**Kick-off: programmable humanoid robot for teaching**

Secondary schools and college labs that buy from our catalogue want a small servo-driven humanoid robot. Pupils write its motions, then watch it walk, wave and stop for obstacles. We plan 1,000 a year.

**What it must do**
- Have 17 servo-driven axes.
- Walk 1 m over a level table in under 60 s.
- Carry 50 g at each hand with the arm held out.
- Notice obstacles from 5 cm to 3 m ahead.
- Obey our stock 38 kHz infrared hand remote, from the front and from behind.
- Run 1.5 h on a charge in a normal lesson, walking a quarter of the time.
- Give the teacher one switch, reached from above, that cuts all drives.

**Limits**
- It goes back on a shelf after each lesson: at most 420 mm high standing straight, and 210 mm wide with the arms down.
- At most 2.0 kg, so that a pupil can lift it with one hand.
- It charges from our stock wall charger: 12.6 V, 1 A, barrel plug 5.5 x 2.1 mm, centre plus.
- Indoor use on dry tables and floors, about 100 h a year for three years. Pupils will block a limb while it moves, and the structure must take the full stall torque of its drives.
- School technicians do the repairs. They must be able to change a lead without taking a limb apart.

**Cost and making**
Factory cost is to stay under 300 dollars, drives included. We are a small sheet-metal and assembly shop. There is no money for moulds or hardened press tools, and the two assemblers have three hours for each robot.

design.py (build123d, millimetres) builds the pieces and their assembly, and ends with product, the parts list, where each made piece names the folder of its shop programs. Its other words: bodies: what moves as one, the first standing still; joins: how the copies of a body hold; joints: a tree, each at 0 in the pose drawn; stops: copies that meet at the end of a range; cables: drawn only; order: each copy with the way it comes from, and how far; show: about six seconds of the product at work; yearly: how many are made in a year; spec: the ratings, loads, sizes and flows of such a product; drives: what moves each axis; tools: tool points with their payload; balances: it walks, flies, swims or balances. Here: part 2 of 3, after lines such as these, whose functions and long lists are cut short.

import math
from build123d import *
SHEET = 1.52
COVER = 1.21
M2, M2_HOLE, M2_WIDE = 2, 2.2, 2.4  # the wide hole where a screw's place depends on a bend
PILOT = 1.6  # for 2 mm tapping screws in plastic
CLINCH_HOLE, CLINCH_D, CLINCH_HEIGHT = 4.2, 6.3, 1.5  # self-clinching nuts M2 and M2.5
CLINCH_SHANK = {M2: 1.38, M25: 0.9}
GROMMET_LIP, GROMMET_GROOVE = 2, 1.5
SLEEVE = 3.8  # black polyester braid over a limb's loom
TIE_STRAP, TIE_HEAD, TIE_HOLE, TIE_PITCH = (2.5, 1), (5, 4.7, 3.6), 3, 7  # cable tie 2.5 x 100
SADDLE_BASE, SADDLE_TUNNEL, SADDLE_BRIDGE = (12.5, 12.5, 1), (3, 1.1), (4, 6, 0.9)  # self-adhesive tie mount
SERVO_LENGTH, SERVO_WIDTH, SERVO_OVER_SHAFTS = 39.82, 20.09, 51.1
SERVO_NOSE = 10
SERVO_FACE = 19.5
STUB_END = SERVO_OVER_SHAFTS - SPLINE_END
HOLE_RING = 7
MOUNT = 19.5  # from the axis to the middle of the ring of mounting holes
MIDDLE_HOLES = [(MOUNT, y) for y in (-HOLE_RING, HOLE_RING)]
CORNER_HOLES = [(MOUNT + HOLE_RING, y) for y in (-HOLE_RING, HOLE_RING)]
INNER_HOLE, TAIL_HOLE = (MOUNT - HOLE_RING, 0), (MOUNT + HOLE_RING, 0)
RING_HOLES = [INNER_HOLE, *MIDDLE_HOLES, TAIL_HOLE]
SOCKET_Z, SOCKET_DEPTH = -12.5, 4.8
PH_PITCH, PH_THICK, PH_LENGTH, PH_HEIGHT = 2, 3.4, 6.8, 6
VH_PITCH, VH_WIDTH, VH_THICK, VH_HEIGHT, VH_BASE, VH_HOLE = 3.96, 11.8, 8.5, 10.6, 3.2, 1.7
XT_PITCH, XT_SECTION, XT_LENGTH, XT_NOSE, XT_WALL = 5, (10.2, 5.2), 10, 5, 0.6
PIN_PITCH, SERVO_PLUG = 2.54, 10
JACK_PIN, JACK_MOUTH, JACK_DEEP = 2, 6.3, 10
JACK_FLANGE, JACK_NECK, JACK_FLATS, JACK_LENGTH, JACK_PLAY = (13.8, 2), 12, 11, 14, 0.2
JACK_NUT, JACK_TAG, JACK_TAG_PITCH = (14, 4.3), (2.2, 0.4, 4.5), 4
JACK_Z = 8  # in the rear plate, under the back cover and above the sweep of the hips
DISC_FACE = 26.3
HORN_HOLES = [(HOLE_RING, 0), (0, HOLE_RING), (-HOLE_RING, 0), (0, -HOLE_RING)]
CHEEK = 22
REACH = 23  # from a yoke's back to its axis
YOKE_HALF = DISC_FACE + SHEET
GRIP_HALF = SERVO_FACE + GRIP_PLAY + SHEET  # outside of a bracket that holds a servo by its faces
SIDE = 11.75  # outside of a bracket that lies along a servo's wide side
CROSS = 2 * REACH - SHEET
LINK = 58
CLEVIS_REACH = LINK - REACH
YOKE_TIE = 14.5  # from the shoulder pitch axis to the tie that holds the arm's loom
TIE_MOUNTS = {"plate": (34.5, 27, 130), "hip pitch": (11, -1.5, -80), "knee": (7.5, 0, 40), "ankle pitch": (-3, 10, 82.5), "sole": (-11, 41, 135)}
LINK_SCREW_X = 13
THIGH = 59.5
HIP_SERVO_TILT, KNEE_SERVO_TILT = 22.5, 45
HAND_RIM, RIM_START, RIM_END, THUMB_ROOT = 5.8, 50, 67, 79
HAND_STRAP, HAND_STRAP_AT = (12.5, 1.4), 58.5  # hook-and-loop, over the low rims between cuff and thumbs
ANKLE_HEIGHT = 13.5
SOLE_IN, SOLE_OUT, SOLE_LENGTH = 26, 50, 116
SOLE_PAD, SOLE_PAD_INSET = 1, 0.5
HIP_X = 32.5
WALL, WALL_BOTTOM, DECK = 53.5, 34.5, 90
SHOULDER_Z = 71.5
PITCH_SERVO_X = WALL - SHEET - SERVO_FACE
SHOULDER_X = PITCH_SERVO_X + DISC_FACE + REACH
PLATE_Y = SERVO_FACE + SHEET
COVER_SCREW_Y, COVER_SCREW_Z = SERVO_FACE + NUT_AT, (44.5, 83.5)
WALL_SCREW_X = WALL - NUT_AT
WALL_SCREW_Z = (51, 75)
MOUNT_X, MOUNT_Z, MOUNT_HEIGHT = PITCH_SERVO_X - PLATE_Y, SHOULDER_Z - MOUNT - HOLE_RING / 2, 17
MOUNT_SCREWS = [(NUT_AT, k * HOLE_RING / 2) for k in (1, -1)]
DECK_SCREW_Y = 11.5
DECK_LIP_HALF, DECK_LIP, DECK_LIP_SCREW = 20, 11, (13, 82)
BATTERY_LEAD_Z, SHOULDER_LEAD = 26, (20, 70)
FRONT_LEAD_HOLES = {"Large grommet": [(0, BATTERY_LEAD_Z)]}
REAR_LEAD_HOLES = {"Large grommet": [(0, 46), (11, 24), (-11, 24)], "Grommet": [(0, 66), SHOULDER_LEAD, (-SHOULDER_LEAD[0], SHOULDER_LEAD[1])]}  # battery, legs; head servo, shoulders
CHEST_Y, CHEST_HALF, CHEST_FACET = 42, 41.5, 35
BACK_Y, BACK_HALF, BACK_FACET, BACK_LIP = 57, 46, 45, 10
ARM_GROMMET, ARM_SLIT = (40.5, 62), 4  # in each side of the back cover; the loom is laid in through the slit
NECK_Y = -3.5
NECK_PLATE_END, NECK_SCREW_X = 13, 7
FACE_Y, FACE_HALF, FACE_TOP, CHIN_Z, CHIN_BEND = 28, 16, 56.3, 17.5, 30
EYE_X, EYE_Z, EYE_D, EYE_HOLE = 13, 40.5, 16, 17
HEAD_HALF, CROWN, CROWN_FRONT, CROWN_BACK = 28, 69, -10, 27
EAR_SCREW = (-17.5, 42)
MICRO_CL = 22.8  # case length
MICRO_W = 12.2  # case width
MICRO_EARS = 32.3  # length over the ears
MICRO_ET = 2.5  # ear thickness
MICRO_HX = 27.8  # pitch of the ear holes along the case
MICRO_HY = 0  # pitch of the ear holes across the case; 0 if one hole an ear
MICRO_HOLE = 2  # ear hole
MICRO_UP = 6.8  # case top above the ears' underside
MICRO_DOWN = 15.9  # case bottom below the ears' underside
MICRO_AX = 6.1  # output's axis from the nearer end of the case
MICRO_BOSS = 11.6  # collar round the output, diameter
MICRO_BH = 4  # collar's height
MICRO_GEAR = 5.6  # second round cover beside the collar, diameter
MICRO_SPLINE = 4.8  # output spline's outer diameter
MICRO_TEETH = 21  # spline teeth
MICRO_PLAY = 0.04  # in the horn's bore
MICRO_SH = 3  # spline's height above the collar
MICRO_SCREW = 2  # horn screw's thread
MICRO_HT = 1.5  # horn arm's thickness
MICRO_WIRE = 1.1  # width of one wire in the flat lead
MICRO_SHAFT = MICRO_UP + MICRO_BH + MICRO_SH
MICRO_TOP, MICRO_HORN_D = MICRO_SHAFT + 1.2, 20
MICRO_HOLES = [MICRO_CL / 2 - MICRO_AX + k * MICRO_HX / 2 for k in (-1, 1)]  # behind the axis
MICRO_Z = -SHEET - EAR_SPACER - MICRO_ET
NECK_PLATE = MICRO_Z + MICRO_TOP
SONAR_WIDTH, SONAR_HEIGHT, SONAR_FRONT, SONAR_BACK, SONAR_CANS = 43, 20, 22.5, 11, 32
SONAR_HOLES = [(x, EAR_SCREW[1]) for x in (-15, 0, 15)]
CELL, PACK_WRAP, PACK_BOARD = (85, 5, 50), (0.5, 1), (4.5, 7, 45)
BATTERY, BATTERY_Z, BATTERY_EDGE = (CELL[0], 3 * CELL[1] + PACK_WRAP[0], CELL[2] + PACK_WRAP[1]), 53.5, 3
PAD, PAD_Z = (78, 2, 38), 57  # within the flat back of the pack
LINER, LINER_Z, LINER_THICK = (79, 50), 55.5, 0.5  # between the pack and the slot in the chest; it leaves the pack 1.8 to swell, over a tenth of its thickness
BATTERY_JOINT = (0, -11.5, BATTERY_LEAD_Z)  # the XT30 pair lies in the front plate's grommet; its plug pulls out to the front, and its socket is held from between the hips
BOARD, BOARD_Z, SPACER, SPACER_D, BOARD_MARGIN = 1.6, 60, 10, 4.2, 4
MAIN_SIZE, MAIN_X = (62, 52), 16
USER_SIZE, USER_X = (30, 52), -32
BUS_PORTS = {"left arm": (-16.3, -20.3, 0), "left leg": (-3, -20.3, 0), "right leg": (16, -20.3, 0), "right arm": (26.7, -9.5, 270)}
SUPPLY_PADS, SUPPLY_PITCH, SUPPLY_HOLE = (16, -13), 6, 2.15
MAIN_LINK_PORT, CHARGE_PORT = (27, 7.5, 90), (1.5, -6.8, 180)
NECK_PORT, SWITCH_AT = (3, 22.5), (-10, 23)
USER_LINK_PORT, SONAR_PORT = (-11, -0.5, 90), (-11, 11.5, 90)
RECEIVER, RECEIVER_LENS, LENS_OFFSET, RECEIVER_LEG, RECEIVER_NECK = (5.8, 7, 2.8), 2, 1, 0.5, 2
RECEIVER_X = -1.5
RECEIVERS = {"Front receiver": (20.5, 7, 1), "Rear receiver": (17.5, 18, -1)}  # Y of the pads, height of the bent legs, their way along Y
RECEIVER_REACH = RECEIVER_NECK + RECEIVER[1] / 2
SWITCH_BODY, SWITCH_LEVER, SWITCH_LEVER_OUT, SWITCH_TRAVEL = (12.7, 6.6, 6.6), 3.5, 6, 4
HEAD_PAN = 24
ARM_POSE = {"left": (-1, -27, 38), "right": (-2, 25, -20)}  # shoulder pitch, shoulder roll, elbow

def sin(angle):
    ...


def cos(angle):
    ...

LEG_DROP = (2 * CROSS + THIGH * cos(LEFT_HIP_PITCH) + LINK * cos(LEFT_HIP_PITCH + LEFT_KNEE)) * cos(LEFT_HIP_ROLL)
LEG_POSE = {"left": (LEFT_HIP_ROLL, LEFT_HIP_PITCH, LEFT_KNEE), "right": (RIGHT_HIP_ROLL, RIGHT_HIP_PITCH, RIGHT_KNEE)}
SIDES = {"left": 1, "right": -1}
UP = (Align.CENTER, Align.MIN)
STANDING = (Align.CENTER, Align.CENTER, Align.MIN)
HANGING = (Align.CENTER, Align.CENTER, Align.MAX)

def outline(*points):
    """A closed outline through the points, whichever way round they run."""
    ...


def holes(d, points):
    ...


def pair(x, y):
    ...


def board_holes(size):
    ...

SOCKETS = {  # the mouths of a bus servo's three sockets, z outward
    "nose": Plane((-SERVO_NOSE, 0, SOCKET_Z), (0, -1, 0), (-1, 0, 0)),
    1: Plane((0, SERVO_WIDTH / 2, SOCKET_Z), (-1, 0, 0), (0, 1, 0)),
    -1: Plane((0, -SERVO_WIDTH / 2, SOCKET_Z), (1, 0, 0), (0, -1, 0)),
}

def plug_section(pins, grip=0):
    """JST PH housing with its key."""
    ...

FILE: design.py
def make_charge_contacts():
    """The centre pin, and the solder tags along y: the sleeve's, the pin's in the middle, and the switch's, which stays free."""
    with BuildPart() as metal:
        with Locations((0, 0, JACK_FLANGE[1] - JACK_DEEP)):
            Cylinder(JACK_PIN / 2, JACK_DEEP - 1, align=STANDING)
        fillet(metal.edges().group_by(Axis.Z)[-1], 0.3 * JACK_PIN)
        with Locations((0, 0, -JACK_LENGTH)), GridLocations(0, JACK_TAG_PITCH, 1, 3):
            Box(*JACK_TAG, align=HANGING)
    return metal.part


def receiver(height, along):
    """Its legs stand on z = 0 and are bent over along y. Bent toward +y, it looks down; toward -y, up."""
    with BuildPart() as part:
        with GridLocations(PIN_PITCH, 0, 3, 1):
            Box(RECEIVER_LEG, RECEIVER_LEG, height + RECEIVER_LEG / 2, align=STANDING)
            with Locations((0, along * RECEIVER_REACH / 2, height)):
                Box(RECEIVER_LEG, RECEIVER_REACH, RECEIVER_LEG)
        with Locations((0, along * RECEIVER_REACH, height)):
            Box(*RECEIVER)
            with Locations((0, along * LENS_OFFSET, -along * (RECEIVER[2] / 2 - 0.1))):
                Sphere(RECEIVER_LENS, arc_size1=0, rotation=(90 + 90 * along, 0, 0), align=None)
    return part.part


def make_switch_body():
    with BuildPart() as body:
        Box(*SWITCH_BODY, align=STANDING)
        with Locations((0, SWITCH_BODY[1] / 2, SWITCH_BODY[2] / 2)):
            Box(SWITCH_LEVER + SWITCH_TRAVEL, 6, SWITCH_LEVER + 0.2, mode=Mode.SUBTRACT)
    return body.part


def make_switch_lever():
    with BuildPart() as lever:
        with Locations((-SWITCH_TRAVEL / 2, SWITCH_BODY[1] / 2 - 3, SWITCH_BODY[2] / 2)):
            Box(SWITCH_LEVER, SWITCH_LEVER_OUT + 3, SWITCH_LEVER, align=(Align.CENTER, Align.MIN, Align.CENTER))
        chamfer(lever.edges().group_by(Axis.Y)[-1], 0.4)
    return lever.part


def make_micro_case():
    mid = MICRO_AX - MICRO_CL / 2
    with BuildPart() as case:
        with Locations((mid, 0, (MICRO_UP - MICRO_DOWN) / 2)):
            Box(MICRO_CL, MICRO_W, MICRO_UP + MICRO_DOWN)
        fillet(case.edges().filter_by(Axis.Z), MICRO_W * 0.05)
        for z in (MICRO_UP - 0.28 * (MICRO_UP + MICRO_DOWN) * 0.5, 0.25 * MICRO_UP - 0.75 * MICRO_DOWN):  # seams between lid, middle and floor
            with BuildSketch(Plane.XY.offset(z)):
                with Locations((mid, 0)):
                    Rectangle(MICRO_CL + 1, MICRO_W + 1)
                    Rectangle(MICRO_CL - 0.5, MICRO_W - 0.5, mode=Mode.SUBTRACT)
            extrude(amount=0.25, mode=Mode.SUBTRACT)
        with BuildSketch():
            with Locations((mid, 0)):
                RectangleRounded(MICRO_EARS, MICRO_W, MICRO_W * 0.08)
                with Locations(*[(x, y) for x in (-MICRO_HX / 2, MICRO_HX / 2) for y in (-MICRO_HY / 2, MICRO_HY / 2)]):
                    Circle(MICRO_HOLE / 2, mode=Mode.SUBTRACT)
        extrude(amount=MICRO_ET)
        with Locations((0, 0, MICRO_UP + MICRO_BH / 2)):
            Cylinder(MICRO_BOSS / 2, MICRO_BH)
        with Locations((-MICRO_BOSS / 2 - MICRO_GEAR * 0.15, 0, MICRO_UP + MICRO_BH / 2)):
            Cylinder(MICRO_GEAR / 2, MICRO_BH)
        with Locations((0, 0, MICRO_UP + MICRO_BH)):
            Hole(MICRO_SPLINE / 2 + 0.2, 2)
        with Locations((MICRO_AX, 0, 4 - MICRO_DOWN)):
            Box(3, 3 * MICRO_WIRE + 0.6, MICRO_WIRE + 0.6, mode=Mode.SUBTRACT)  # where the lead comes out
    return case.part


def make_micro_output():
    low, top = MICRO_UP + MICRO_BH - 2, MICRO_UP + MICRO_BH + MICRO_SH
    with BuildPart() as output:
        with Locations((0, 0, (low + top) / 2)):
            Cylinder(MICRO_SPLINE / 2, top - low)
        with Locations((0, 0, top - MICRO_SH / 2 + 0.2)):
            with PolarLocations(MICRO_SPLINE / 2, MICRO_TEETH):
                Box(0.1 * MICRO_SPLINE, 1.3 * MICRO_SPLINE / MICRO_TEETH, MICRO_SH - 0.4, mode=Mode.SUBTRACT)  # between the teeth
        with Locations((0, 0, top)):
            Hole(MICRO_SCREW / 2, MICRO_SH + 1)
    return output.part


def make_head_horn():
    """The round horn that comes with the servo; two of its holes are drilled out for M2."""
    with BuildPart() as horn:
        with Locations((0, 0, MICRO_TOP)):
            Cylinder(MICRO_SPLINE / 2 + 1.2, MICRO_TOP - MICRO_UP - MICRO_BH - 0.5, align=HANGING)
        with BuildSketch(Plane.XY.offset(MICRO_TOP)):
            Circle(MICRO_HORN_D / 2)
            holes(M2_HOLE, [(0, k * NECK_SCREW_X) for k in (1, -1)])
        extrude(amount=-MICRO_HT)
        Hole(M2_HOLE / 2)
        with BuildSketch():
            Circle((MICRO_SPLINE + MICRO_PLAY) / 2)
            with PolarLocations(MICRO_SPLINE / 2, MICRO_TEETH):
                Rectangle(0.4, 0.25, mode=Mode.SUBTRACT)
        extrude(amount=MICRO_SHAFT, mode=Mode.SUBTRACT)
    return horn.part


SONAR_SOCKET = Plane((0, -SONAR_BACK, EYE_Z - 6.5), (-1, 0, 0), (0, 1, 0))


def make_rangefinder():
    with BuildPart() as sonar:
        with BuildSketch(Plane.XZ.offset(SONAR_FRONT)), Locations((0, EYE_Z)):
            SlotOverall(SONAR_WIDTH, SONAR_HEIGHT)
        extrude(amount=SONAR_BACK - SONAR_FRONT)
        with BuildSketch(Plane.XZ.offset(SONAR_BACK)), Locations(*SONAR_HOLES):
            Circle(PILOT / 2)
        extrude(amount=6, mode=Mode.SUBTRACT)
        with BuildSketch(SONAR_SOCKET):
            plug_section(4)
        extrude(amount=-SOCKET_DEPTH, mode=Mode.SUBTRACT)
    return sonar.part


def make_transducer():
    length = SONAR_CANS - SONAR_FRONT
    with BuildPart() as can:
        Cylinder(EYE_D / 2, length, align=STANDING)
        chamfer(can.edges().group_by(Axis.Z)[-1], 0.5)
        with Locations((0, 0, length)):
            Hole(EYE_D / 2 - 1.5, 1.5)
    return can.part


def make_eye_screen():
    with BuildPart() as screen:
        with Locations((0, 0, SONAR_CANS - SONAR_FRONT - 1.5)):
            Cylinder(EYE_D / 2 - 1.5, 1, align=STANDING)
    return screen.part


def make_battery():
    with BuildPart() as battery:
        Box(*BATTERY)
        fillet(battery.edges(), BATTERY_EDGE)
        with Locations((BATTERY[0] / 2, 0, 0)):
            Box(*PACK_BOARD, align=(Align.MIN, Align.CENTER, Align.CENTER))
        fillet(battery.edges().group_by(Axis.X)[-1], BATTERY_EDGE / 2)
    return battery.part


def make_battery_pad():
    with BuildPart() as pad:
        Box(*PAD)
    return pad.part


def tube(d, bore, length):
    with BuildPart() as spacer:
        Cylinder(d / 2, length, align=STANDING)
        Hole(bore / 2)
    return spacer.part


def clinch_nut(d):
    """Its body stands on z = 0, and its shank goes down into the sheet."""
    with BuildPart() as nut:
        Cylinder(CLINCH_D / 2, CLINCH_HEIGHT, align=STANDING)
        Cylinder(CLINCH_HOLE / 2, CLINCH_SHANK[d], align=HANGING)
        Hole(d / 2)
    return nut.part


def hex_nut(d, flats, height):
    with BuildPart() as nut:
        with BuildSketch():
            RegularPolygon(flats / 2, 6, major_radius=False)
            Circle(d / 2, mode=Mode.SUBTRACT)
        extrude(amount=height)
        with BuildSketch(Plane.XZ):
            outline((0, 0), (flats / 2, 0), (0.6 * flats, 0.1 * flats), (0.6 * flats, height - 0.1 * flats), (flats / 2, height), (0, height))
        revolve(axis=Axis.Z, mode=Mode.INTERSECT)
    return nut.part


def make_ear_nut():
    """Square, so that the head servo's case keeps it from turning"""
    with BuildPart() as nut:
        Box(4, 4, 1.2, align=STANDING)
        Hole(M2 / 2)
    return nut.part


def grommet(hole, bore, flange_d):
    """The sheet's outer face lies on z = 0."""
    with BuildPart() as ring:
        with Locations((0, 0, GROMMET_LIP / 2), (0, 0, -GROMMET_GROOVE - GROMMET_LIP / 2)):
            Cylinder(flange_d / 2, GROMMET_LIP)
        fillet(ring.edges(), 0.4 * GROMMET_LIP)
        Cylinder(hole / 2, GROMMET_GROOVE, align=HANGING)
        Hole(bore / 2)
    return ring.part


def cable_tie(span, seat, head):
    """Drawn round a strip, span wide and seat thick, that lies on z = 0, and round the loom that runs along y above it."""
    width, thick = TIE_STRAP
    with BuildPart() as tie:
        with BuildSketch(Plane.XZ) as loop:
            with Locations((0, -thick)):
                Rectangle(span + 2 * thick, seat + SLEEVE + 2 * thick, align=UP)
            fillet(loop.vertices().group_by(Axis.Y)[-1], SLEEVE / 2 + thick)
            with BuildSketch(mode=Mode.SUBTRACT) as room:
                Rectangle(span, seat + SLEEVE, align=UP)
                fillet(room.vertices().group_by(Axis.Y)[-1], SLEEVE / 2)
        extrude(amount=width / 2, both=True)
        with Locations(head):
            Box(*TIE_HEAD, align=HANGING)
            with Locations((thick, 0, 0)):  # the pawl's pocket
                Box(thick, width, TIE_HEAD[2], align=HANGING, mode=Mode.SUBTRACT)
    return tie.part


def make_cable_tie():
    """Through two holes in a bracket, with its head on the far side."""
    return cable_tie(TIE_PITCH - TIE_STRAP[1], SHEET, Pos(TIE_PITCH / 2, 0, 0))


def make_mount_tie():
    """Through a tie mount, with its head beside the loom."""
    span, _, seat = SADDLE_BRIDGE
    return cable_tie(span, seat, Pos(span / 2, 0, TIE_HEAD[0] / 2 - TIE_STRAP[1]) * Rot(0, -90, 0))


def make_tie_mount():
    """Its adhesive face lies on z = 0."""
    with BuildPart() as saddle:
        with BuildSketch():
            RectangleRounded(*SADDLE_BASE[:2], 1)
        extrude(amount=SADDLE_BASE[2])
        with Locations((0, 0, SADDLE_BASE[2])):
            Box(*SADDLE_BRIDGE[:2], SADDLE_TUNNEL[1] + SADDLE_BRIDGE[2], align=STANDING)
            Box(SADDLE_BRIDGE[0], *SADDLE_TUNNEL, align=STANDING, mode=Mode.SUBTRACT)
    return saddle.part


def make_hand_strap(palm):
    """Closed round an empty hand, whose back lies on z = 0; its end laps over the palm. One strap, drawn as a palm half and a back half."""
    width, thick = HAND_STRAP
    with BuildPart() as strap:
        with BuildSketch(Plane.XZ) as band:
            with Locations((0, -thick)):
                Rectangle(2 * (GRIP_HALF + thick), HAND_RIM + 3 * thick, align=UP)
            fillet(band.vertices(), thick)
            Rectangle(2 * GRIP_HALF, HAND_RIM, align=UP, mode=Mode.SUBTRACT)
            with Locations((0, HAND_RIM / 2)):
                Rectangle(4 * GRIP_HALF, 4 * GRIP_HALF, align=(Align.CENTER, Align.MIN if palm else Align.MAX), mode=Mode.INTERSECT)
        extrude(amount=width / 2, both=True)
    return strap.part


def pan_screw(d, length, head, height, point=0.0, collar=0.0):
    """Cross-recessed; the head bears on z = 0. point: the length of a tapping screw's tip; collar: a washer head's diameter."""
    with BuildPart() as screw:
        with BuildSketch(Plane.XZ):
            with BuildLine():
                tip = [(0.2, -length), (d / 2, point - length)] if point else [(0.38 * d, -length), (d / 2, 0.12 * d - length)]
                brim = [(collar / 2, 0), (collar / 2, 0.5), (head / 2, 0.5)] if collar else [(head / 2, 0)]
                Polyline((0.3 * head, height), (0, height), (0, -length), *tip, (d / 2, 0), *brim, (head / 2, 0.45 * height))
                RadiusArc((head / 2, 0.45 * height), (0.3 * head, height), -0.7 * height)
            make_face()
        revolve(axis=Axis.Z)
        with BuildSketch(Plane.XY.offset(height)):
            Rectangle(0.5 * head, 0.13 * head)
            Rectangle(0.13 * head, 0.5 * head)
        extrude(amount=-0.6 * height, mode=Mode.SUBTRACT)
    return screw.part


# ---------------------------------------------------------------- where everything goes

PLACES, BODIES, JOINS, JOINTS, DRIVES, ORDER = {}, {"torso": []}, [], [], [], []
SERVOS, MOUTHS = {}, {}  # joint: its servo's body and place; the socket that feeds it
TIES, WIRING = {}, {}  # where a loom is held: the body, and the place of its middle; the step that closes that tie, or plugs that joint in
X, Y, Z = Vector(1, 0, 0), Vector(0, 1, 0), Vector(0, 0, 1)
FLIP = Rot(180, 0, 0)


def frame(x, z, at=(0, 0, 0)):
    return Plane(at, x, z).location


def point(at, *xyz):
    return [round(v, 3) for v in (at * Pos(*xyz)).position]


def way(at, direction=Z):
    return [round(v, 5) for v in (at * Pos(Vector(direction).normalized())).position - at.position]


def put(piece, body, at):
    PLACES.setdefault(piece, []).append(at)
    copy = f"{piece}-{len(PLACES[piece])}"
    BODIES.setdefault(body, []).append(copy)
    return copy


def step(copy, at=None, direction=Z, travel=60):
    return {"put": [copy]} | ({"from": way(at, direction), "travel": travel} if at else {})


def group(name, *steps):
    ORDER.append({"group": name, "steps": list(steps)})
    return "@" + name


def screws(piece, body, at, points, z=0):
    """One step that drives screws down the z axis of a place."""
    return {"put": [put(piece, body, at * Pos(x, y, z)) for x, y in points], "from": way(at), "travel": 12}


def clinch(sheet, body, at, points, z, piece="Clinch nut"):
    """One step that presses nuts into the far face of a sheet, for screws that come down the z axis of a place."""
    nuts = [put(piece, body, at * Pos(x, y, z) * FLIP) for x, y in points]
    JOINS.extend([nut, sheet, "press"] for nut in nuts)  # the sheet flows into a serrated ring and an undercut that aren't drawn
    return {"put": nuts, "from": way(at, -Z), "travel": 4}


def loose_nuts(piece, body, at, points, z):
    return {"put": [put(piece, body, at * Pos(x, y, z) * FLIP) for x, y in points], "from": way(at, -Z), "travel": 6}


def case_screws(joint, horn_face, idler_face, outside=GRIP_HALF):
    body, at = SERVOS[joint]
    return [screws("Tapping screw", body, at, horn_face, outside), screws("Tapping screw", body, at * FLIP, [(x, -y) for x, y in idler_face], outside)]


def plug_in(piece, body, mouth, socket):
    copy = put(piece, body, mouth * Pos(0, 0, -SOCKET_DEPTH))
    JOINS.append([copy, socket, "press"])  # held by its contacts and friction pips, drawn as a light press
    return step(copy, mouth, travel=8)


def plug_aside(joint, *moves):
    """A servo's plug that can't go straight in: its way out of the socket, and the moves that bring it clear."""
    WIRING[joint] = {"put": WIRING[joint]["put"], "path": [[round(v, 2) for v in move] for move in (Vector(way(MOUTHS[joint])) * (SOCKET_DEPTH + 0.2), *moves)]}


def tie_down(name, piece, body, at, seat, holder):
    copy = put(piece, body, at)
    JOINS.append([copy, holder, "tie"])
    TIES[name], WIRING[name] = (body, at * Pos(0, 0, seat + SLEEVE / 2)), {"put": [copy], "in_place": "tied"}


def tie_mount(name, body, at, seat):
    """The step that sticks a mount on a servo's case or a bracket; the loom crosses it along the place's y."""
    saddle = put("Tie mount", body, at)
    JOINS.append([saddle, seat, "glue"])
    tie_down(name, "Mount tie", body, at * Pos(0, 0, SADDLE_BASE[2] + SADDLE_TUNNEL[1]), SADDLE_BRIDGE[2], saddle)
    return step(saddle, at, travel=10)


def on_face(mount, outward, along, normal, level):
    """The place of a leg's tie mount, on a face that lies at a level along its normal."""
    u, v, turn = TIE_MOUNTS[mount]
    return frame(outward * cos(turn) + along * sin(turn), normal, outward * u + along * v + normal * level)


def drive(joint, on, moves, at, axis, parts, peak, speed):
    low, high = RANGES[joint]
    JOINTS.append({"name": joint, "type": "hinge", "on": on, "moves": moves, "at": point(at, 0, 0, 0), "axis": axis, "range": [round(low - POSE[joint], 1), round(high - POSE[joint], 1)]})
    if joint in ROOM_FOR:
        JOINTS[-1]["after"] = ROOM_FOR[joint]
    DRIVES.append({"joint": joint, "by": parts, "rated": round(peak / 3, 2), "peak": peak, "speed": speed, "brake": False})


def servo_joint(joint, on, moves, case_on, case_at, horn_at, axis, socket="nose", mounts=None, idler=True, hub_screw="Black hub screw"):
    """A bus servo with horn, idler and tie mounts. Gives it as a group, and the steps that screw a yoke to it.

    The horn's screws centre the fork; a pin through one hole of the other cheek holds the idler in line for its screws."""
    yoke_on = moves if case_on == on else on
    case, output = put("Bus servo case", case_on, case_at), put("Bus servo output", yoke_on, horn_at)
    SERVOS[joint], MOUTHS[joint] = (case_on, case_at), case_at * SOCKETS[socket].location
    drive(joint, on, moves, case_at, axis, [case, output], STALL_TORQUE, SERVO_SPEED)
    sockets = put("Bus servo sockets", case_on, case_at)
    horn_piece, horn_screw = ("Horn", "Tapping screw") if idler else ("Shoulder horn", "Horn screw")
    unit, horn = [case, output, sockets], put(horn_piece, yoke_on, horn_at * Pos(0, 0, DISC_FACE) * FLIP)
    JOINS.append([horn, output, "press"])
    fixing = [screws(horn_screw, yoke_on, horn_at, HORN_HOLES, YOKE_HALF), screws(hub_screw, yoke_on, horn_at, [(0, 0)], DISC_FACE)]
    if idler:
        unit.append(put("Idler", yoke_on, horn_at * Pos(0, 0, -DISC_FACE)))
        fixing += [screws("Tapping screw", yoke_on, horn_at * FLIP, HORN_HOLES, YOKE_HALF), screws("Bright hub screw", case_on, case_at * FLIP, [(0, 0)], STUB_END)]
    WIRING[joint] = plug_in("Bus plug", case_on, MOUTHS[joint], sockets)
    saddles = [tie_mount(f"{joint} {place}", case_on, case_at * at, case) for place, at in (mounts or {}).items()]
    return group(joint + " servo", {"put": unit}, step(horn, horn_at, travel=10), *saddles), fixing


def link(body, clevis_at):
    """Clevis and yoke, back to back."""
    yoke, clevis = put("Link yoke", body, clevis_at * FLIP), put("Link clevis", body, clevis_at)
    points = pair(LINK_SCREW_X, 0)
    return [step(clevis), clinch(clevis, body, clevis_at * FLIP, points, -SHEET), step(yoke, clevis_at, -Z), screws("Frame screw", body, clevis_at * FLIP, points, SHEET)]


def along_servo(servo_at, side):
    """The place of a channel that lies along one wide side of a servo."""
    return servo_at * frame(-side * Z, -side * Y, (0, side * SIDE, 0))


STALL_TORQUE, SERVO_SPEED = 1.67, 300  # a third of the stall torque is taken as the steady rating
ARM_JOINTS, LEG_JOINTS = ("shoulder pitch", "shoulder roll", "elbow"), ("hip roll", "hip pitch", "knee", "ankle pitch", "ankle roll")
POSE = {"head pan": HEAD_PAN}
RANGES = {"head pan": (-90, 90)}  # from the upright stance: a servo's whole travel, or less where brackets or looms need it
ROOM_FOR = {}  # the limbs that move aside before a joint can use its whole range

for name, k in SIDES.items():
    roll, pitch, knee = LEG_POSE[name]
    POSE |= dict(zip([f"{name} {j}" for j in ARM_JOINTS], ARM_POSE[name]))
    POSE |= dict(zip([f"{name} {j}" for j in LEG_JOINTS], (roll, pitch, knee, -pitch - knee, -roll)))
    RANGES |= {f"{name} {j}": span for j, span in {"shoulder pitch": (-175, 65), "hip pitch": (-86, 135), "knee": (-68, 150), "ankle pitch": (-108, 108)}.items()}
    outward = {"shoulder roll": (-30, 210), "elbow": (-114, 114), "hip roll": (-40, 104), "ankle roll": (-64, 24)}
    RANGES |= {f"{name} {j}": tuple(sorted(-k * v for v in span)) for j, span in outward.items()}
    other = "right" if k > 0 else "left"
    ROOM_FOR[f"{name} hip roll"] = {"left shoulder roll": -120, "right shoulder roll": 120, f"{other} hip roll": k * 60}
    ROOM_FOR[f"{name} hip pitch"] = {f"{name} knee": round(-knee, 1)}
    ROOM_FOR[f"{name} elbow"] = ROOM_FOR[f"{name} ankle pitch"] = {f"{name} shoulder roll": -k * 60}

TORSO = Pos(0, 0, LEG_DROP + ANKLE_HEIGHT + SOLE_PAD)
FRAMES = {"torso": TORSO, "head": TORSO * Pos(0, NECK_Y, DECK) * Rot(0, 0, HEAD_PAN)}


def build_leg(name, k):
    """Gives the leg and its hip roll servo as groups, and the steps that join them."""
    hip, thigh, shin, ankle, sole = (f"{name} {b}" for b in ("hip", "thigh", "shin", "ankle", "foot"))
    roll, pitch, knee, ankle_pitch, ankle_roll = (f"{name} {j}" for j in LEG_JOINTS)
    F = FRAMES
    F[hip] = TORSO * Pos(k * HIP_X, 0, 0) * Rot(0, POSE[roll], 0)
    F[thigh] = F[hip] * Pos(0, 0, -CROSS) * Rot(POSE[pitch], 0, 0)
    F[shin] = F[thigh] * Pos(0, 0, -THIGH) * Rot(POSE[knee], 0, 0)
    F[ankle] = F[shin] * Pos(0, 0, -LINK) * Rot(POSE[ankle_pitch], 0, 0)
    F[sole] = F[ankle] * Pos(0, 0, -CROSS) * Rot(0, POSE[ankle_roll], 0)
    across, fore = way(F[hip], X), way(F[ankle], Y)
    hip_at = F[thigh] * Rot(-HIP_SERVO_TILT, 0, 0) * frame(-Z, k * X)
    knee_at = F[thigh] * Pos(0, 0, -THIGH) * Rot(KNEE_SERVO_TILT, 0, 0) * frame(Z, k * X)
    roll_servo, roll_fixing = servo_joint(roll, "torso", hip, "torso", TORSO * frame(Z, -Y, (k * HIP_X, 0, 0)), F[hip] * frame(Z, -Y), way(TORSO, Y), k)
    hip_servo, hip_fixing = servo_joint(pitch, hip, thigh, thigh, hip_at, F[hip] * frame(Z, k * X, (0, 0, -CROSS)), across, k, {"back": on_face("hip pitch", Z, X, k * Y, SERVO_WIDTH / 2)})
    knee_servo, knee_fixing = servo_joint(knee, thigh, shin, thigh, knee_at, F[shin] * frame(Z, k * X), across, mounts={"nose": on_face("knee", Z, -k * Y, -X, SERVO_NOSE)})
    shin_mounts = {"back": on_face("ankle pitch", Z, X, -k * Y, SERVO_WIDTH / 2)}
    ankle_servo, ankle_fixing = servo_joint(ankle_pitch, shin, ankle, shin, F[shin] * frame(Z, k * X, (0, 0, -LINK)), F[ankle] * frame(Z, k * X), across, mounts=shin_mounts)
    foot_servo, foot_fixing = servo_joint(ankle_roll, ankle, sole, sole, F[sole] * frame(k * X, -Y), F[ankle] * frame(Z, -Y, (0, 0, -CROSS)), fore, hub_screw="Bright hub screw")
    plug_aside(knee, Vector(way(knee_at, -k * Y)) * CHEEK)

    front, rear = ([(x, -k * HOLE_RING) for x in row] + [TAIL_HOLE] for row in ([MOUNT], [MOUNT - HOLE_RING, MOUNT, MOUNT + HOLE_RING]))  # the rear four
    plate = put(f"{name.title()} foot", sole, F[sole] * Pos(0, 0, -ANKLE_HEIGHT))
    pad = put("Sole pad", sole, F[sole] * Pos(k * (SOLE_OUT - SOLE_IN) / 2, 0, -ANKLE_HEIGHT - SOLE_PAD))
    JOINS.append([pad, plate, "glue"])
    saddle = tie_mount(f"{name} sole", sole, F[sole] * on_face("sole", k * X, Y, Z, SHEET - ANKLE_HEIGHT), plate)
    foot_group = group(sole, step(plate), step(pad, F[sole], -Z, 10), step(foot_servo, F[sole]), *case_screws(ankle_roll, front, rear))
    clevis_at = F[shin] * Pos(0, 0, -REACH) * FLIP
    shin_group = group(shin, *link(shin, clevis_at), step(ankle_servo, clevis_at), *case_screws(ankle_pitch, RING_HOLES, RING_HOLES))
    guard_at = along_servo(hip_at, -k)
    thigh_group = group(
        thigh, step(put("Thigh guard", thigh, guard_at)),
        step(hip_servo, guard_at), *case_screws(pitch, [*MIDDLE_HOLES, TAIL_HOLE], CORNER_HOLES),
        step(knee_servo, knee_at, -X), *case_screws(knee, [(MOUNT, -k * HOLE_RING), TAIL_HOLE], CORNER_HOLES),
    )
    leg = group(
        f"{name} leg", step(foot_group),
        step(put("Cross bracket", ankle, F[ankle] * frame(Y, -Z, (0, 0, SHEET - REACH))), F[ankle]), *foot_fixing, saddle,
        step(shin_group, F[ankle]), *ankle_fixing,
        step(thigh_group, F[shin]), *knee_fixing,
        step(put("Cross bracket", hip, F[hip] * frame(Y, Z, (0, 0, -REACH))), F[hip]), *hip_fixing,
    )
    return leg, roll_servo, roll_fixing


def build_arm(name, k):
    """Gives the shoulder pitch servo as a group, and the steps that hang the arm on it."""
    shoulder, upper, fore = (f"{name} {b}" for b in ("shoulder", "upper arm", "forearm"))
    pitch, roll, elbow = (f"{name} {j}" for j in ARM_JOINTS)
    F = FRAMES
    F[shoulder] = TORSO * Pos(k * SHOULDER_X, 0, SHOULDER_Z) * Rot(POSE[pitch], 0, 0)
    F[upper] = F[shoulder] * Rot(0, POSE[roll], 0)
    F[fore] = F[upper] * Pos(0, 0, -LINK) * Rot(0, POSE[elbow], 0)
    axis = way(F[shoulder], Y)
    pitch_at = TORSO * frame(-Z, k * X, (k * PITCH_SERVO_X, 0, SHOULDER_Z))
    pitch_servo, pitch_fixing = servo_joint(pitch, "torso", shoulder, "torso", pitch_at, F[shoulder] * frame(-Z, k * X, (k * (PITCH_SERVO_X - SHOULDER_X), 0, 0)), way(TORSO, X), k, idler=False, hub_screw="Bright hub screw")
    roll_servo, roll_fixing = servo_joint(roll, shoulder, upper, upper, F[upper] * frame(-Z, -Y), F[shoulder] * frame(-Z, -Y), axis, -k)
    elbow_at = F[fore] * frame(-Z, -Y)
    elbow_servo, elbow_fixing = servo_joint(elbow, upper, fore, fore, elbow_at, F[upper] * frame(-Z, -Y, (0, 0, -LINK)), axis)

    plug_aside(pitch, Z * (SHOULDER_LEAD[1] - SHOULDER_Z), Y * 2 * PH_LENGTH)
    plug_aside(roll, Vector(way(F[upper], (-k, 0, -4))) * CHEEK, Vector(axis) * LINK)
    plug_aside(elbow, Vector(way(F[fore], k * X)) * CHEEK)

    hand_at = along_servo(elbow_at, k)
    hand, (strap, strap_back) = put("Hand", fore, hand_at), [put(piece, fore, hand_at * Pos(0, HAND_STRAP_AT, 0)) for piece in ("Hand strap", "Hand strap back")]
    JOINS.extend([[strap_back, hand, "glue"], [strap, strap_back, "glue"]])  # one strap, held round the hand by its hooks and loops
    fore_group = group(fore, step(hand), step(elbow_servo, hand_at), *case_screws(elbow, [TAIL_HOLE], CORNER_HOLES), step(strap_back, hand_at, -Z, 10), step(strap, hand_at, travel=10))
    clevis_at = F[upper] * Pos(0, 0, -CLEVIS_REACH) * Rot(0, 0, -90 * k)
    arm = group(f"{name} arm", *link(upper, clevis_at), step(roll_servo, clevis_at), *case_screws(roll, RING_HOLES, RING_HOLES), step(fore_group, F[upper], -Z), *elbow_fixing)
    yoke_at = F[shoulder] * frame(Y, k * X, (-k * REACH, 0, 0))
    yoke = put("Shoulder yoke", shoulder, yoke_at)
    tie_down(f"{shoulder} yoke", "Cable tie", shoulder, yoke_at * Pos(YOKE_TIE, 0, 0) * Rot(0, 0, -90 * k), SHEET, yoke)
    return pitch_servo, [step(yoke, yoke_at), *pitch_fixing, step(arm, yoke_at), *roll_fixing]


def build_head():
    """Gives the deck with the head servo as a group, and the steps that put the head on it."""
    head, servo_at = FRAMES["head"], TORSO * Pos(0, NECK_Y, DECK + MICRO_Z)
    tail_back, horn_at = Rot(0, 0, -90), head * Pos(0, 0, MICRO_Z)
    case, output = put("Head servo case", "torso", servo_at * tail_back), put("Head servo output", "head", horn_at * tail_back)
    drive("head pan", "torso", "head", head, way(TORSO), [case, output], 0.18, 500)
    ears = [(0, y) for y in MICRO_HOLES]
    deck = group(
        "deck", step(put("Deck", "torso", TORSO * Pos(0, 0, DECK - SHEET))),
        {"put": [put("Ear spacer", "torso", servo_at * Pos(x, y, MICRO_ET)) for x, y in ears], "from": [0, 0, -1], "travel": 10},
        {"put": [case, output], "from": [0, 0, -1], "travel": 20},
        screws("Ear screw", "torso", servo_at, ears, -MICRO_Z), loose_nuts("Ear nut", "torso", servo_at, ears, 0),
    )
    sonar, behind = put("Rangefinder", "head", head), head * frame(-X, Y, (0, -SONAR_BACK, 0))
    strap = put("Sensor bracket", "head", head * frame(X, -Y, (0, SHEET - SONAR_BACK, EAR_SCREW[1])))
    eyes = [head * frame(X, -Y, (x, -SONAR_FRONT, z)) for x, z in pair(EYE_X, EYE_Z)]
    temples = [head * frame(Y, k * X, (k * HEAD_HALF, *EAR_SCREW)) for k in (1, -1)]
    sensor = group(
        "rangefinder", step(strap), *[clinch(strap, "head", at, [(0, 0)], -2 * COVER - SHEET, "Helmet nut") for at in temples],
        {"put": [sonar, *[put(piece, "head", at) for piece in ("Transducer", "Eye screen") for at in eyes]], "from": way(head, -Y), "travel": 20},
        screws("Tapping screw", "head", behind, SONAR_HOLES, SHEET), plug_in("Four-pin plug", "head", head * SONAR_SOCKET.location, sonar),
    )
    face = group(
        "face", step(put("Face plate", "head", head * frame(X, -Y, (0, COVER - FACE_Y, 0)))), step(put("Head horn", "head", horn_at * tail_back), head, -Z, 10),
        screws("Neck screw", "head", head, pair(NECK_SCREW_X, 0), NECK_PLATE + COVER), loose_nuts("Neck nut", "head", head, pair(NECK_SCREW_X, 0), NECK_PLATE - MICRO_HT),
    )
    return deck, [
        step(face, head), screws("Frame screw", "head", head, [(0, 0)], NECK_PLATE), step(sensor, head, Y),
        step(put("Helmet", "head", head * Pos(0, 0, CROWN - COVER)), head, Y, 70), *[screws("Helmet screw", "head", at, [(0, 0)]) for at in temples],
    ]


FRONT, REAR = TORSO * frame(X, -Y), TORSO * frame(-X, Y)  # z outward, y up
MAIN_AT, USER_AT = (REAR * Pos(-x, BOARD_Z, SERVO_FACE + SPACER) for x in (MAIN_X, USER_X))
PORTS = {name: MAIN_AT * Pos(x, y, BOARD) * Rot(0, 0, turn) for name, (x, y, turn) in (BUS_PORTS | {"main link": MAIN_LINK_PORT, "charge": CHARGE_PORT}).items()}
PORTS |= {name: MAIN_AT * Pos(*at, BOARD) for name, at in (("neck", NECK_PORT), ("switch", SWITCH_AT))}
PORTS |= {name: USER_AT * Pos(x, y, BOARD) * Rot(0, 0, turn) for name, (x, y, turn) in (("user link", USER_LINK_PORT), ("sonar", SONAR_PORT))}
BATTERY_AT = TORSO * Pos(0, -PLATE_Y - PAD[1] - BATTERY[1] / 2, BATTERY_Z)
JOINT_AT, JACK_AT = TORSO * frame(X, -Y, BATTERY_JOINT), REAR * Pos(0, JACK_Z, PLATE_Y) * Rot(0, 0, 180)


def build_boards():
    """Gives the steps that fit both boards and plug them in."""
    main, user = put("Controller board", "torso", MAIN_AT), put("User board", "torso", USER_AT)
    soldering, plugging = {main: [], user: []}, []
    for board, name, size in ((main, "main link", "Four-pin"), (user, "user link", "Four-pin"), (user, "sonar", "Four-pin"), (main, "charge", "Two-pin")):
        socket = put(f"{size} socket", "torso", PORTS[name])
        JOINS.append([socket, board, "solder"])  # by through-hole pins that aren't drawn
        soldering[board].append(step(socket, REAR, travel=10))
        plugging.append(plug_in(f"{size} plug", "torso", PORTS[name] * Pos(0, 0, PH_HEIGHT), socket))
    for name, piece, base in (*[(limb, "Limb", VH_BASE) for limb in BUS_PORTS], ("neck", "Head servo", PIN_PITCH)):
        pins, housing = put(f"{piece} header", "torso", PORTS[name]), put(f"{piece} plug", "torso", PORTS[name] * Pos(0, 0, base))
        JOINS.extend([[pins, main, "solder"], [housing, pins, "press"]])
        soldering[main].append(step(pins, REAR, travel=10))
        plugging.append(step(housing, REAR, travel=12))
    holder = put("Receiver holder", "torso", USER_AT * Pos(RECEIVER_X, 0, BOARD))
    JOINS.append([holder, user, "glue"])
    soldering[user].append(step(holder, REAR, travel=10))
    for piece, (pads, *_) in RECEIVERS.items():
        eye = put(piece, "torso", USER_AT * Pos(RECEIVER_X, pads, BOARD))
        JOINS.extend([[eye, user, "solder"], [eye, holder, "glue"]])
        soldering[user].append(step(eye, REAR, travel=25))
    switch, lever = put("Switch body", "torso", PORTS["switch"]), put("Switch lever", "switch lever", PORTS["switch"])
    JOINS.append([switch, main, "solder"])
    JOINTS.append({"name": "main switch", "type": "slide", "on": "torso", "moves": "switch lever", "at": point(PORTS["switch"], 0, 0, 0), "axis": way(REAR, X), "range": [0, SWITCH_TRAVEL], "holds_by": [switch, lever]})
    soldering[main].append({"put": [switch, lever], "from": way(REAR), "travel": 10})
    steps = []
    for name, board, at, size in (("controller", main, MAIN_AT, MAIN_SIZE), ("user board", user, USER_AT, USER_SIZE)):
        steps += [step(group(name, step(board), *soldering[board]), REAR), screws("Board screw", "torso", at, board_holes(size), BOARD)]
    return steps + plugging


def cover_screw_places(at):
    return [at * frame(-k * Z, k * X, (k * WALL, 0, COVER_SCREW_Y)) for k in (1, -1)]


def build_plate(piece, at, lead_holes, fittings=()):
    """Gives a torso plate, and the steps that fit its cover nuts, other fittings and grommets."""
    plate = put(piece, "torso", at * Pos(0, 0, SERVO_FACE))
    nuts = [clinch(plate, "torso", side, [(0, z) for z in COVER_SCREW_Z], -COVER - SHEET) for side in cover_screw_places(at)]
    grommets = [put(ring, "torso", at * Pos(x, z, PLATE_Y)) for ring, points in lead_holes.items() for x, z in points]
    return plate, [step(plate), *nuts, *fittings, {"put": grommets, "from": way(at), "travel": 10}]


def build_wall(name, k, servo):
    """A side wall with its shoulder pitch servo and the mount behind it."""
    wall_at, inside = TORSO * frame(-k * Y, -k * X, (k * WALL, 0, 0)), SERVO_FACE - SHEET
    wall, mount = put("Side wall", "torso", wall_at), put("Shoulder mount", "torso", TORSO * frame(Y, k * X, (k * MOUNT_X, 0, MOUNT_Z)))
    nuts = [clinch(wall, "torso", at, [(hand * WALL_SCREW_X, z) for z in WALL_SCREW_Z], inside) for at, hand in ((FRONT, k), (REAR, -k))]
    nuts.append(clinch(wall, "torso", TORSO, [(k * WALL_SCREW_X, y) for y in (-DECK_SCREW_Y, DECK_SCREW_Y)], DECK - 2 * SHEET))
    mount_group = group(f"{name} mount", step(mount), clinch(mount, "torso", REAR, [(-k * (MOUNT_X + x), MOUNT_Z + z) for x, z in MOUNT_SCREWS], inside))
    fixing = case_screws(f"{name} shoulder pitch", [TAIL_HOLE], MIDDLE_HOLES + CORNER_HOLES, PLATE_Y)
    return step(group(f"{name} wall", step(wall), *nuts, step(servo, wall_at), step(mount_group, wall_at), *fixing), wall_at, -Z)


def build_robot():
    legs = {k: build_leg(name, k) for name, k in SIDES.items()}
    arms = {k: build_arm(name, k) for name, k in SIDES.items()}
    deck, head = build_head()
    jack = {"put": [put(piece, "torso", JACK_AT) for piece in ("Charge socket", "Charge contacts")], "from": way(REAR), "travel": 25}
    jack_nut = step(put("Charge socket nut", "torso", JACK_AT * Pos(0, 0, -SHEET) * FLIP), FRONT, travel=25)
    rear, rear_steps = build_plate("Rear plate", REAR, REAR_LEAD_HOLES, [jack, jack_nut])
    spacers = [put("Spacer", "torso", at * Pos(x, y, -SPACER)) for at, size in ((MAIN_AT, MAIN_SIZE), (USER_AT, USER_SIZE)) for x, y in board_holes(size)]
    JOINS.extend([spacer, rear, "press"] for spacer in spacers)  # self-clinching
    front, front_steps = build_plate("Front plate", FRONT, FRONT_LEAD_HOLES)
    front_group = group("front plate", *front_steps, clinch(front, "torso", FRONT, pair(*DECK_LIP_SCREW), SERVO_FACE))
    torso = [*rear_steps, {"put": spacers, "from": way(FRONT), "travel": 15}, *[step(legs[k][1], FRONT) for k in legs], step(front_group, FRONT)]
    for name, k in SIDES.items():
        torso += [*case_screws(f"{name} hip roll", MIDDLE_HOLES, MIDDLE_HOLES, PLATE_Y), build_wall(name, k, arms[k][0])]
    torso.append(screws("Frame screw", "torso", REAR, [at for x, z in MOUNT_SCREWS for at in pair(MOUNT_X + x, MOUNT_Z + z)], PLATE_Y))
    torso += [screws("Frame screw", "torso", at, [p for z in WALL_SCREW_Z for p in pair(WALL_SCREW_X, z)], PLATE_Y) for at in (FRONT, REAR)]
    torso += [tie_mount(f"{name} plate", "torso", TORSO * on_face("plate", k * X, Z, Y, PLATE_Y), rear) for name, k in SIDES.items()]
    # Each loom's first tap goes in from the back by its small plug; the VH plug stays by the boards, and passes no hole
    torso += [WIRING[f"{name} {stop}"] for name in SIDES for stop in ("shoulder pitch", "hip roll", "plate")]
    torso += [step(deck, TORSO), screws("Frame screw", "torso", TORSO, pair(WALL_SCREW_X, -DECK_SCREW_Y) + pair(WALL_SCREW_X, DECK_SCREW_Y), DECK)]
    torso.append(screws("Frame screw", "torso", FRONT, pair(*DECK_LIP_SCREW), PLATE_Y + SHEET))
    pad, battery = put("Battery pad", "torso", TORSO * Pos(0, -PLATE_Y - PAD[1] / 2, PAD_Z)), put("Battery", "torso", BATTERY_AT)
    JOINS.extend([[pad, front, "glue"], [battery, pad, "glue"]])  # two stuck-on halves that peel apart to change the battery, drawn as one
    socket, battery_plug = put("Battery socket", "torso", JOINT_AT), put("Battery plug", "torso", JOINT_AT)
    JOINS.append([battery_plug, socket, "press"])
    torso += [*build_boards(), step(socket, FRONT), step(battery_plug, FRONT), step(pad, FRONT), step(battery, FRONT)]
    shield, liner = put("Chest cover", "torso", FRONT * Pos(0, 0, CHEST_Y - COVER)), put("Chest liner", "torso", FRONT * Pos(0, LINER_Z, CHEST_Y - COVER - LINER_THICK))
    JOINS.append([liner, shield, "glue"])
    chest = group("chest cover", step(shield), step(liner, FRONT, -Z))
    sides = [TORSO * frame(Y, k * X, (k * WALL, *ARM_GROMMET)) for k in SIDES.values()]
    back = group("back cover", step(put("Back cover", "torso", REAR * Pos(0, 0, BACK_Y - COVER))), *[step(put("Small grommet", "torso", at), at, travel=10) for at in sides])
    for cover, at in ((chest, FRONT), (back, REAR)):
        torso += [step(cover, at), *[screws("Frame screw", "torso", side, [(0, z) for z in COVER_SCREW_Z]) for side in cover_screw_places(at)]]
    body = group("torso", *torso)
    ORDER.extend([step(body), *[s for k in legs for s in (step(legs[k][0], TORSO, -Z), *legs[k][2])], *arms[1][1], *arms[-1][1], *head])
    # The looms now hang from the torso. A leg's is laid down its finished limb, and an arm's is threaded through the link's hole (11)
    # and slot, last plug first; then each is plugged in and tied from the top down, with each joint turned to bare its servo's nose.
    # It comes out the same way, with no limb taken apart.
    ORDER.extend(WIRING[f"{name} {stop}"] for name in SIDES for stop in (
        "hip pitch", "hip pitch back", "knee", "knee nose", "ankle pitch", "ankle pitch back", "sole", "ankle roll", "shoulder yoke", "shoulder roll", "elbow"))


build_robot()

# ---------------------------------------------------------------- leads

CORE, TRUNK_CORE, BATTERY_CORE = 1.2, 1.5, 2.5  # 24 AWG; 20 AWG in ETFE; 16 AWG
BLACK, RED, BROWN, ORANGE = "black rubber", "#c0281e plastic", "#5a3218 plastic", "#e07018 plastic"
POWER_CORES, NECK_CORES = {"supply": RED, "ground": BLACK}, {"ground": BROWN, "supply": RED, "data": ORANGE}  # all other cores are black
# What each contact carries, from pin 1. Every lead is tested from pin to pin against this before it is fitted
SERVO_PINS = ("ground", "supply", "data")  # every socket of a bus servo, from the left with its key up; the head servo's header J6
LIMB_PINS = ("supply", "ground", "data")  # J2 to J5
POWER_PINS = ("supply", "ground")  # J1 and J9
XT_PINS = ("ground", "supply")  # from the XT30's round end
JACK_PINS = ("ground", "supply")  # the charge socket's sleeve tag, and its middle tag, which is the centre pin's
LINK_PINS, SONAR_PINS = ("ground", "supply", "order", "reply"), ("ground", "supply", "data", "clock")
PACK_LEAD_X, PACK_LEAD_SLANT = 27, 30  # where the lead leaves the underside of the pack
# A limb's loom is a sleeved trunk with a tap to each servo, so that no servo's plug carries another's current. It passes the joints in
# loops that are long enough for the whole range, and wide enough for the sleeve to flex. A leg's is tied down above and below each of
# its three loops, which lie behind the leg and not in the brackets' holes
# For each servo: the trunk's way on to where the tap leaves it, and the tap's own way, by the ties, the loops and places in the frames
# of the left limb's links
LOOMS = {
    "leg": {
        "hip roll": ([], [("torso", 15, 42, 26), ("torso", 13, 21, 23), ("torso", 14.5, 9, 19), ("torso", 11, 11, 7)]),
        "hip pitch": ([
            ("torso", 36, 53.5, 34), ("torso", 45.5, 47.5, 33), ("torso", 47.5, 36, 32.5), ("torso", 43.5, 29.5, 31.5), "plate", "hip loop", "hip pitch back",
        ], [("thigh", 2, 14, -5), ("thigh", -8.5, 16, -6.5)]),
        "knee": ([
            ("thigh", 20, 11.5, -8.5), ("thigh", 25, 0.5, -23.5), ("thigh", 25, -6.5, -37.5), ("thigh", 23, -15.5, -60), ("thigh", 18, -5, -74.5), "knee nose",
        ], [("thigh", 0, 13, -68), ("thigh", -8, 13.5, -70.5)]),
        "ankle pitch": (["knee loop", "ankle pitch back"], [("shin", 4, 14, -51.5), ("shin", 2, 12, -61), ("shin", -4, 12, -71.5), ("shin", -10.5, 4.5, -75.5)]),
        "ankle roll": (["ankle loop", "sole", ("foot", -18, 31, -7), ("foot", -20.5, 20.5, -4.5), ("foot", -18, 14, -1)], []),
    },
    "arm": {
        "shoulder pitch": ([("torso", 44, 43, 60.5)], [("torso", 47.5, 37.5, 65), ("torso", 48, 28, 70), ("torso", 34, 26, 71.5), ("torso", 23.5, 24.5, 71.5)]),
        "shoulder roll": ([
            ("torso", 54, 40.5, 62), ("torso", 67, 34, 54), ("torso", 67, 38, 44), ("torso", 61.5, 48.5, 44), ("torso", 59, 52.5, 60), ("torso", 61, 53.5, 79.5),
            ("shoulder", -18.5, 25, 16.5), ("shoulder", -18.5, 24, 12), "shoulder yoke", ("shoulder", -16.5, 6, 0), ("shoulder", -18.5, -12, 8),
            ("shoulder", -18, -23, -7), ("upper arm", -20, -13.5, -4.5), ("upper arm", -15.5, -2, -8),
        ], [("upper arm", -16.5, 0.5, -5.5), ("upper arm", -18, 8.5, -2)]),
        "elbow": ([
            ("upper arm", -13.5, 15.5, -6.5), ("upper arm", -10.5, 24, -17.5), ("upper arm", -13.5, 21, -28), ("upper arm", -12, 14, -31.5),
            ("upper arm", -3, 1.5, -34), ("upper arm", -3.5, -3, -39), ("upper arm", -7.5, -14, -41), ("upper arm", 3, -23.5, -43), ("forearm", 5.5, -12, 15),
            ("forearm", 1.5, -0.5, 17), ("forearm", 0, 9, 17.5),
        ], []),
    },
}
# Each leg's loops as they lie in this stance, in the same frames; from tie to tie the hip's is 140 long, the knee's 97 and the ankle's 140
LOOPS = {
    "left": {
        "hip loop": [("torso", 10.5, 35, 3), ("hip", -32, 39, -32.5), ("thigh", -15.5, 21, 2)],
        "knee loop": [("thigh", 1.5, 15, -62.5), ("thigh", -4.5, 16.5, -56.5), ("thigh", -16, 20, -52), ("shin", -30, 23, -25), ("shin", -22.5, 19, -42.5)],
        "ankle loop": [("shin", 28, 22.5, -58), ("ankle", 39.5, 45, -20.5), ("foot", 16, 55.5, 0)],
    },
    "right": {
        "hip loop": [("torso", 6.5, 43, 2), ("hip", -32, 45.5, -28), ("thigh", -16.5, 26, -4)],
        "knee loop": [("thigh", 0.5, 14.5, -64), ("thigh", -4.5, 16.5, -60), ("thigh", -23.5, 27, -57), ("shin", -31, 24, -28.5), ("shin", -23, 18.5, -43.5)],
        "ankle loop": [("shin", 26.5, 18.5, -63), ("ankle", 37, 41.5, -16.5), ("foot", 15, 54, 2.5)],
    },
}
FLAT_TAPS = ("hip pitch", "knee", "shoulder pitch")  # under the folded shin, inside the yoke, and behind the boards
# The ways of the leads in the torso, in its frame
TORSO_LEADS = {
    "left leg": [(27.5, 53, 36)],
    "right leg": [(-8.5, 52.5, 37.5), (-26, 53.5, 35)],
    "left arm": [(34.5, 53, 45), (37, 52.5, 52)],
    "right arm": [(-19.5, 53.5, 54), (-30, 50, 57)],
    "supply": [(0, 17.5, 43), (0, 10, 32.5)],
    "pack": [(8.5, -33, 25), (12, -34, 25)],
    "charge": [(11, 47, 47), (9.5, 41, 33), (8.5, 22, 26.5), (10, 2, 24.5), (4, -4.5, 15.5)],
    "neck": [(0.5, -17, 63.5), (-1, -10.5, 55), (0, 17, 63), (2.5, 25.5, 69), (12.5, 25, 84.5), (14.5, 34, 91), (-2.5, 42.5, 89), (3, 53.5, 80)],
    "sonar": [(-4, 26, 95.5), (-16, 40.5, 91), (-20, 46.5, 78)],
    "link": [(-14.5, 45.5, 64.5), (-17.5, 45.5, 62.5)],
}
HEAD_LEAD = [(0, 3, 31), (0, 15, 14)]


def plug_end(body, mouth, pins, proud=PH_LENGTH - SOCKET_DEPTH, pitch=PH_PITCH):
    """Where a lead leaves its plug: z along the lead, x along the row of contacts, from the first of its pins to the last."""
    return body, Plane(mouth * Pos(0, 0, proud)), pitch, pins


def board_plug(port, pins):
    return plug_end("torso", PORTS[port] * Pos(0, 0, PH_HEIGHT), pins)


def station(body, *at):
    return body, Vector(point(FRAMES[body], *at)), None


def limb_station(name, k, stop):
    """A place on a left or right limb; a tie also gives the line that the loom keeps there."""
    if isinstance(stop, str):
        body, at = TIES[f"{name} {stop}"]
        return body, at.position, Vector(way(at, Y))
    body, x, y, z = stop
    return station(body if body == "torso" else f"{name} {body}", k * x, y, z)


def headings(stops, lines, start, end):
    """The way that a lead runs at each stop: square out of a plug or through a tie, and elsewhere along the arc through its neighbours."""
    chords = [b - a for a, b in zip(stops, stops[1:])]
    arcs = [(a * (b.length / a.length) + b * (a.length / b.length)).normalized() for a, b in zip(chords, chords[1:])]
    ways = [start[1].z_dir, *[arc if line is None else line * math.copysign(1, line.dot(arc)) for arc, line in zip(arcs, lines)]]
    last = chords[-1].normalized()
    return [*ways, -end[1].z_dir if end else last * 2 * last.dot(ways[-1]) - ways[-1]]


def centre_line(start, stations, end):
    return [start[1].origin, *[s[1] for s in stations], *([end[1].origin] if end else [])]


def strand(stops, start, stations, end, d, finish):
    """One core or sleeve, by its place at each plug and station."""
    bodies, ways = [s[0] for s in (start, *stations, end) if s], headings(stops, [s[2] for s in stations], start, end)
    return {"d": d, "finish": finish, "through": [[body, [round(v, 2) for v in at], [round(v, 3) for v in heading]] for body, at, heading in zip(bodies, stops, ways)]}


def side_by_side(pins, pitch, turn=0):
    """The place of each pin's core in a lead's section."""
    return {pin: Vector(cos(turn), sin(turn)) * pitch * (n - (len(pins) - 1) / 2) for n, pin in enumerate(pins)}


def bunched(pins, pitch):
    return {pin: Vector(n - 1, sin(60) * ((-1) ** n - 1 / 3)) * pitch / 2 for n, pin in enumerate(pins)}


def lead(start, stations, end=None, finishes=None, d=CORE, bundled=0, splice=None):
    """One core for each pin. It runs through the stations, bundled at so many and then flat, to the same pin of a second plug or to that core of a trunk."""
    pins, far_pins, stops = start[3], (end or start)[3], centre_line(start, stations, end)
    section = (bunched if bundled else side_by_side)(pins, d + 0.1)
    row = section[far_pins[-1]] - section[far_pins[0]]  # the way that the cores fan out into the second plug's order
    fan = math.degrees(math.atan2(row.Y, row.X))
    lay = [side_by_side(pins, start[2]), *[section if n < bundled else side_by_side(far_pins, d + 0.1, fan) for n in range(len(stations))]]
    ways, across, twist = headings(stops, [s[2] for s in stations], start, end), [start[1].x_dir], 0
    for a, b in zip(ways, ways[1:]):
        across.append(across[-1] - (a + b) * across[-1].dot(b) / (1 + a.dot(b)))
    if end:
        lay.append(side_by_side(far_pins, end[2], fan))
        twist = (math.degrees(math.atan2(across[-1].cross(end[1].x_dir).dot(ways[-1]), across[-1].dot(end[1].x_dir))) - fan + 180) % 360 - 180
    turns = [twist * n / (len(stops) - 1) for n in range(len(stops))]
    rows = [side * cos(turn) + heading.cross(side) * sin(turn) for side, heading, turn in zip(across, ways, turns)]
    cables = []
    for pin in pins:
        core = [at + row * place[pin].X + heading.cross(row) * place[pin].Y for at, row, heading, place in zip(stops, rows, ways, lay)]
        if splice:
            core[-1] = splice[pin]
        cables.append(strand(core, start, stations, end, d, finishes[pin] if finishes else BLACK))
    return cables


def loom(name, k, limb):
    """Each tap is spliced in under heat-shrink further up the trunk; it is drawn from where it leaves the sleeve"""
    stations, taps = [station("torso", *at) for at in TORSO_LEADS[f"{name} {limb}"]], []
    for joint, ways in LOOMS[limb].items():
        onward, tap = ([limb_station(name, k, at) for stop in stops for at in LOOPS[name].get(stop, [stop])] for stops in ways)
        stations += onward
        servo = plug_end(SERVOS[f"{name} {joint}"][0], MOUTHS[f"{name} {joint}"], SERVO_PINS)
        taps.append((servo, [*reversed(tap), stations[-1]], len(stations), 0 if joint in FLAT_TAPS else len(tap) + 1))
    first, last = plug_end("torso", PORTS[f"{name} {limb}"], LIMB_PINS, VH_BASE + VH_HEIGHT, VH_PITCH), taps.pop()[0]
    trunk = lead(first, stations, last, d=TRUNK_CORE, bundled=len(stations) - 1)
    splices = [0, *[stop for _, _, stop, _ in taps]]
    cables = [core | {"through": core["through"][a:b + 1]} for a, b in zip(splices, splices[1:]) for core in trunk]
    cables += [core | {"d": CORE, "through": core["through"][splices[-1]:]} for core in trunk]  # the last tap runs on in the sleeve
    for servo, tap, stop, bundled in taps:
        cables += lead(servo, tap, bundled=bundled, splice={pin: Vector(core["through"][stop][1]) for pin, core in zip(LIMB_PINS, trunk)})
    sleeve = strand(centre_line(first, stations, last), first, stations, last, SLEEVE, BLACK)  # limp braid, with the cores loose in it
    return [*cables, sleeve | {"through": sleeve["through"][1:-2]}]


def build_leads():
    ways = {name: [station("torso", *at) for at in points] for name, points in TORSO_LEADS.items()}
    leads = [cable for name, k in SIDES.items() for limb in LOOMS for cable in loom(name, k, limb)]
    pads = plug_end("torso", MAIN_AT * Pos(*SUPPLY_PADS) * FLIP, POWER_PINS, 0, SUPPLY_PITCH)
    leads += lead(pads, ways["supply"], plug_end("torso", JOINT_AT * FLIP, XT_PINS, XT_LENGTH, XT_PITCH), POWER_CORES, BATTERY_CORE)
    pack = plug_end("torso", BATTERY_AT * frame(Y, -cos(PACK_LEAD_SLANT) * X - sin(PACK_LEAD_SLANT) * Z, (PACK_LEAD_X, 0, -BATTERY[2] / 2)), XT_PINS, 0, BATTERY_CORE + 0.1)
    leads += lead(plug_end("torso", JOINT_AT, XT_PINS, XT_LENGTH, XT_PITCH), ways["pack"], pack, POWER_CORES, BATTERY_CORE)
    tags = plug_end("torso", JACK_AT * frame(Y, -Z, (0, -JACK_TAG_PITCH / 2, -JACK_LENGTH)), JACK_PINS, JACK_TAG[2], JACK_TAG_PITCH)
    leads += lead(board_plug("charge", POWER_PINS), ways["charge"], tags, POWER_CORES)
    head_servo = plug_end("torso", PLACES["Head servo case"][0] * frame(-Y, X, (0, 0, 4 - MICRO_DOWN)), SERVO_PINS, MICRO_AX, CORE + 0.1)
    leads += lead(head_servo, ways["neck"], plug_end("torso", PORTS["neck"], SERVO_PINS, PIN_PITCH + SERVO_PLUG, PIN_PITCH), NECK_CORES)
    sensor = plug_end("head", FRAMES["head"] * SONAR_SOCKET.location, SONAR_PINS)
    leads += lead(sensor, [station("head", *at) for at in HEAD_LEAD] + ways["sonar"], board_plug("sonar", SONAR_PINS))
    return leads + lead(board_plug("main link", LINK_PINS), ways["link"], board_plug("user link", LINK_PINS))

# ---------------------------------------------------------------- stored motions

STRIDE, TRACK, STEP_HEIGHT, CROUCH = 50, 72, 12, 8
ROLL_ON, OVER = 24, 2  # the hips pass from so far behind the standing ankle to so far ahead of it, and stay so far inside it
SHIFT_TIME, SWING_TIME = 1.2, 1.2  # slow enough to keep the weight inside the sole
SWING = [(0.1, 0.7), (0.5, 1), (0.9, 0.7), (1, 0)]  # the swinging foot: its share of the way, and of the height
ARM_OUT, ARM_IN, ARM_SWING, HEAD_SCAN = 80, 14, 20, 50


def leg_angles(name, ankle):
    """Keeps a sole level, with its ankle at a place in the torso's frame."""
    out = ankle.X - SIDES[name] * HIP_X
    roll, drop = -math.degrees(math.atan2(out, -ankle.Z)), math.hypot(out, ankle.Z) - 2 * CROSS
    knee = math.degrees(math.acos((drop**2 + ankle.Y**2 - THIGH**2 - LINK**2) / (2 * THIGH * LINK)))
    pitch = math.degrees(math.atan2(ankle.Y, drop) - math.atan2(LINK * sin(knee), THIGH + LINK * cos(knee)))
    return {f"{name} {joint}": angle for joint, angle in zip(LEG_JOINTS, (roll, pitch, knee, -pitch - knee, -roll))}


def move(seconds, angles):
    return {"move": {joint: round(angle - POSE[joint], 1) for joint, angle in angles.items()}, "seconds": seconds}
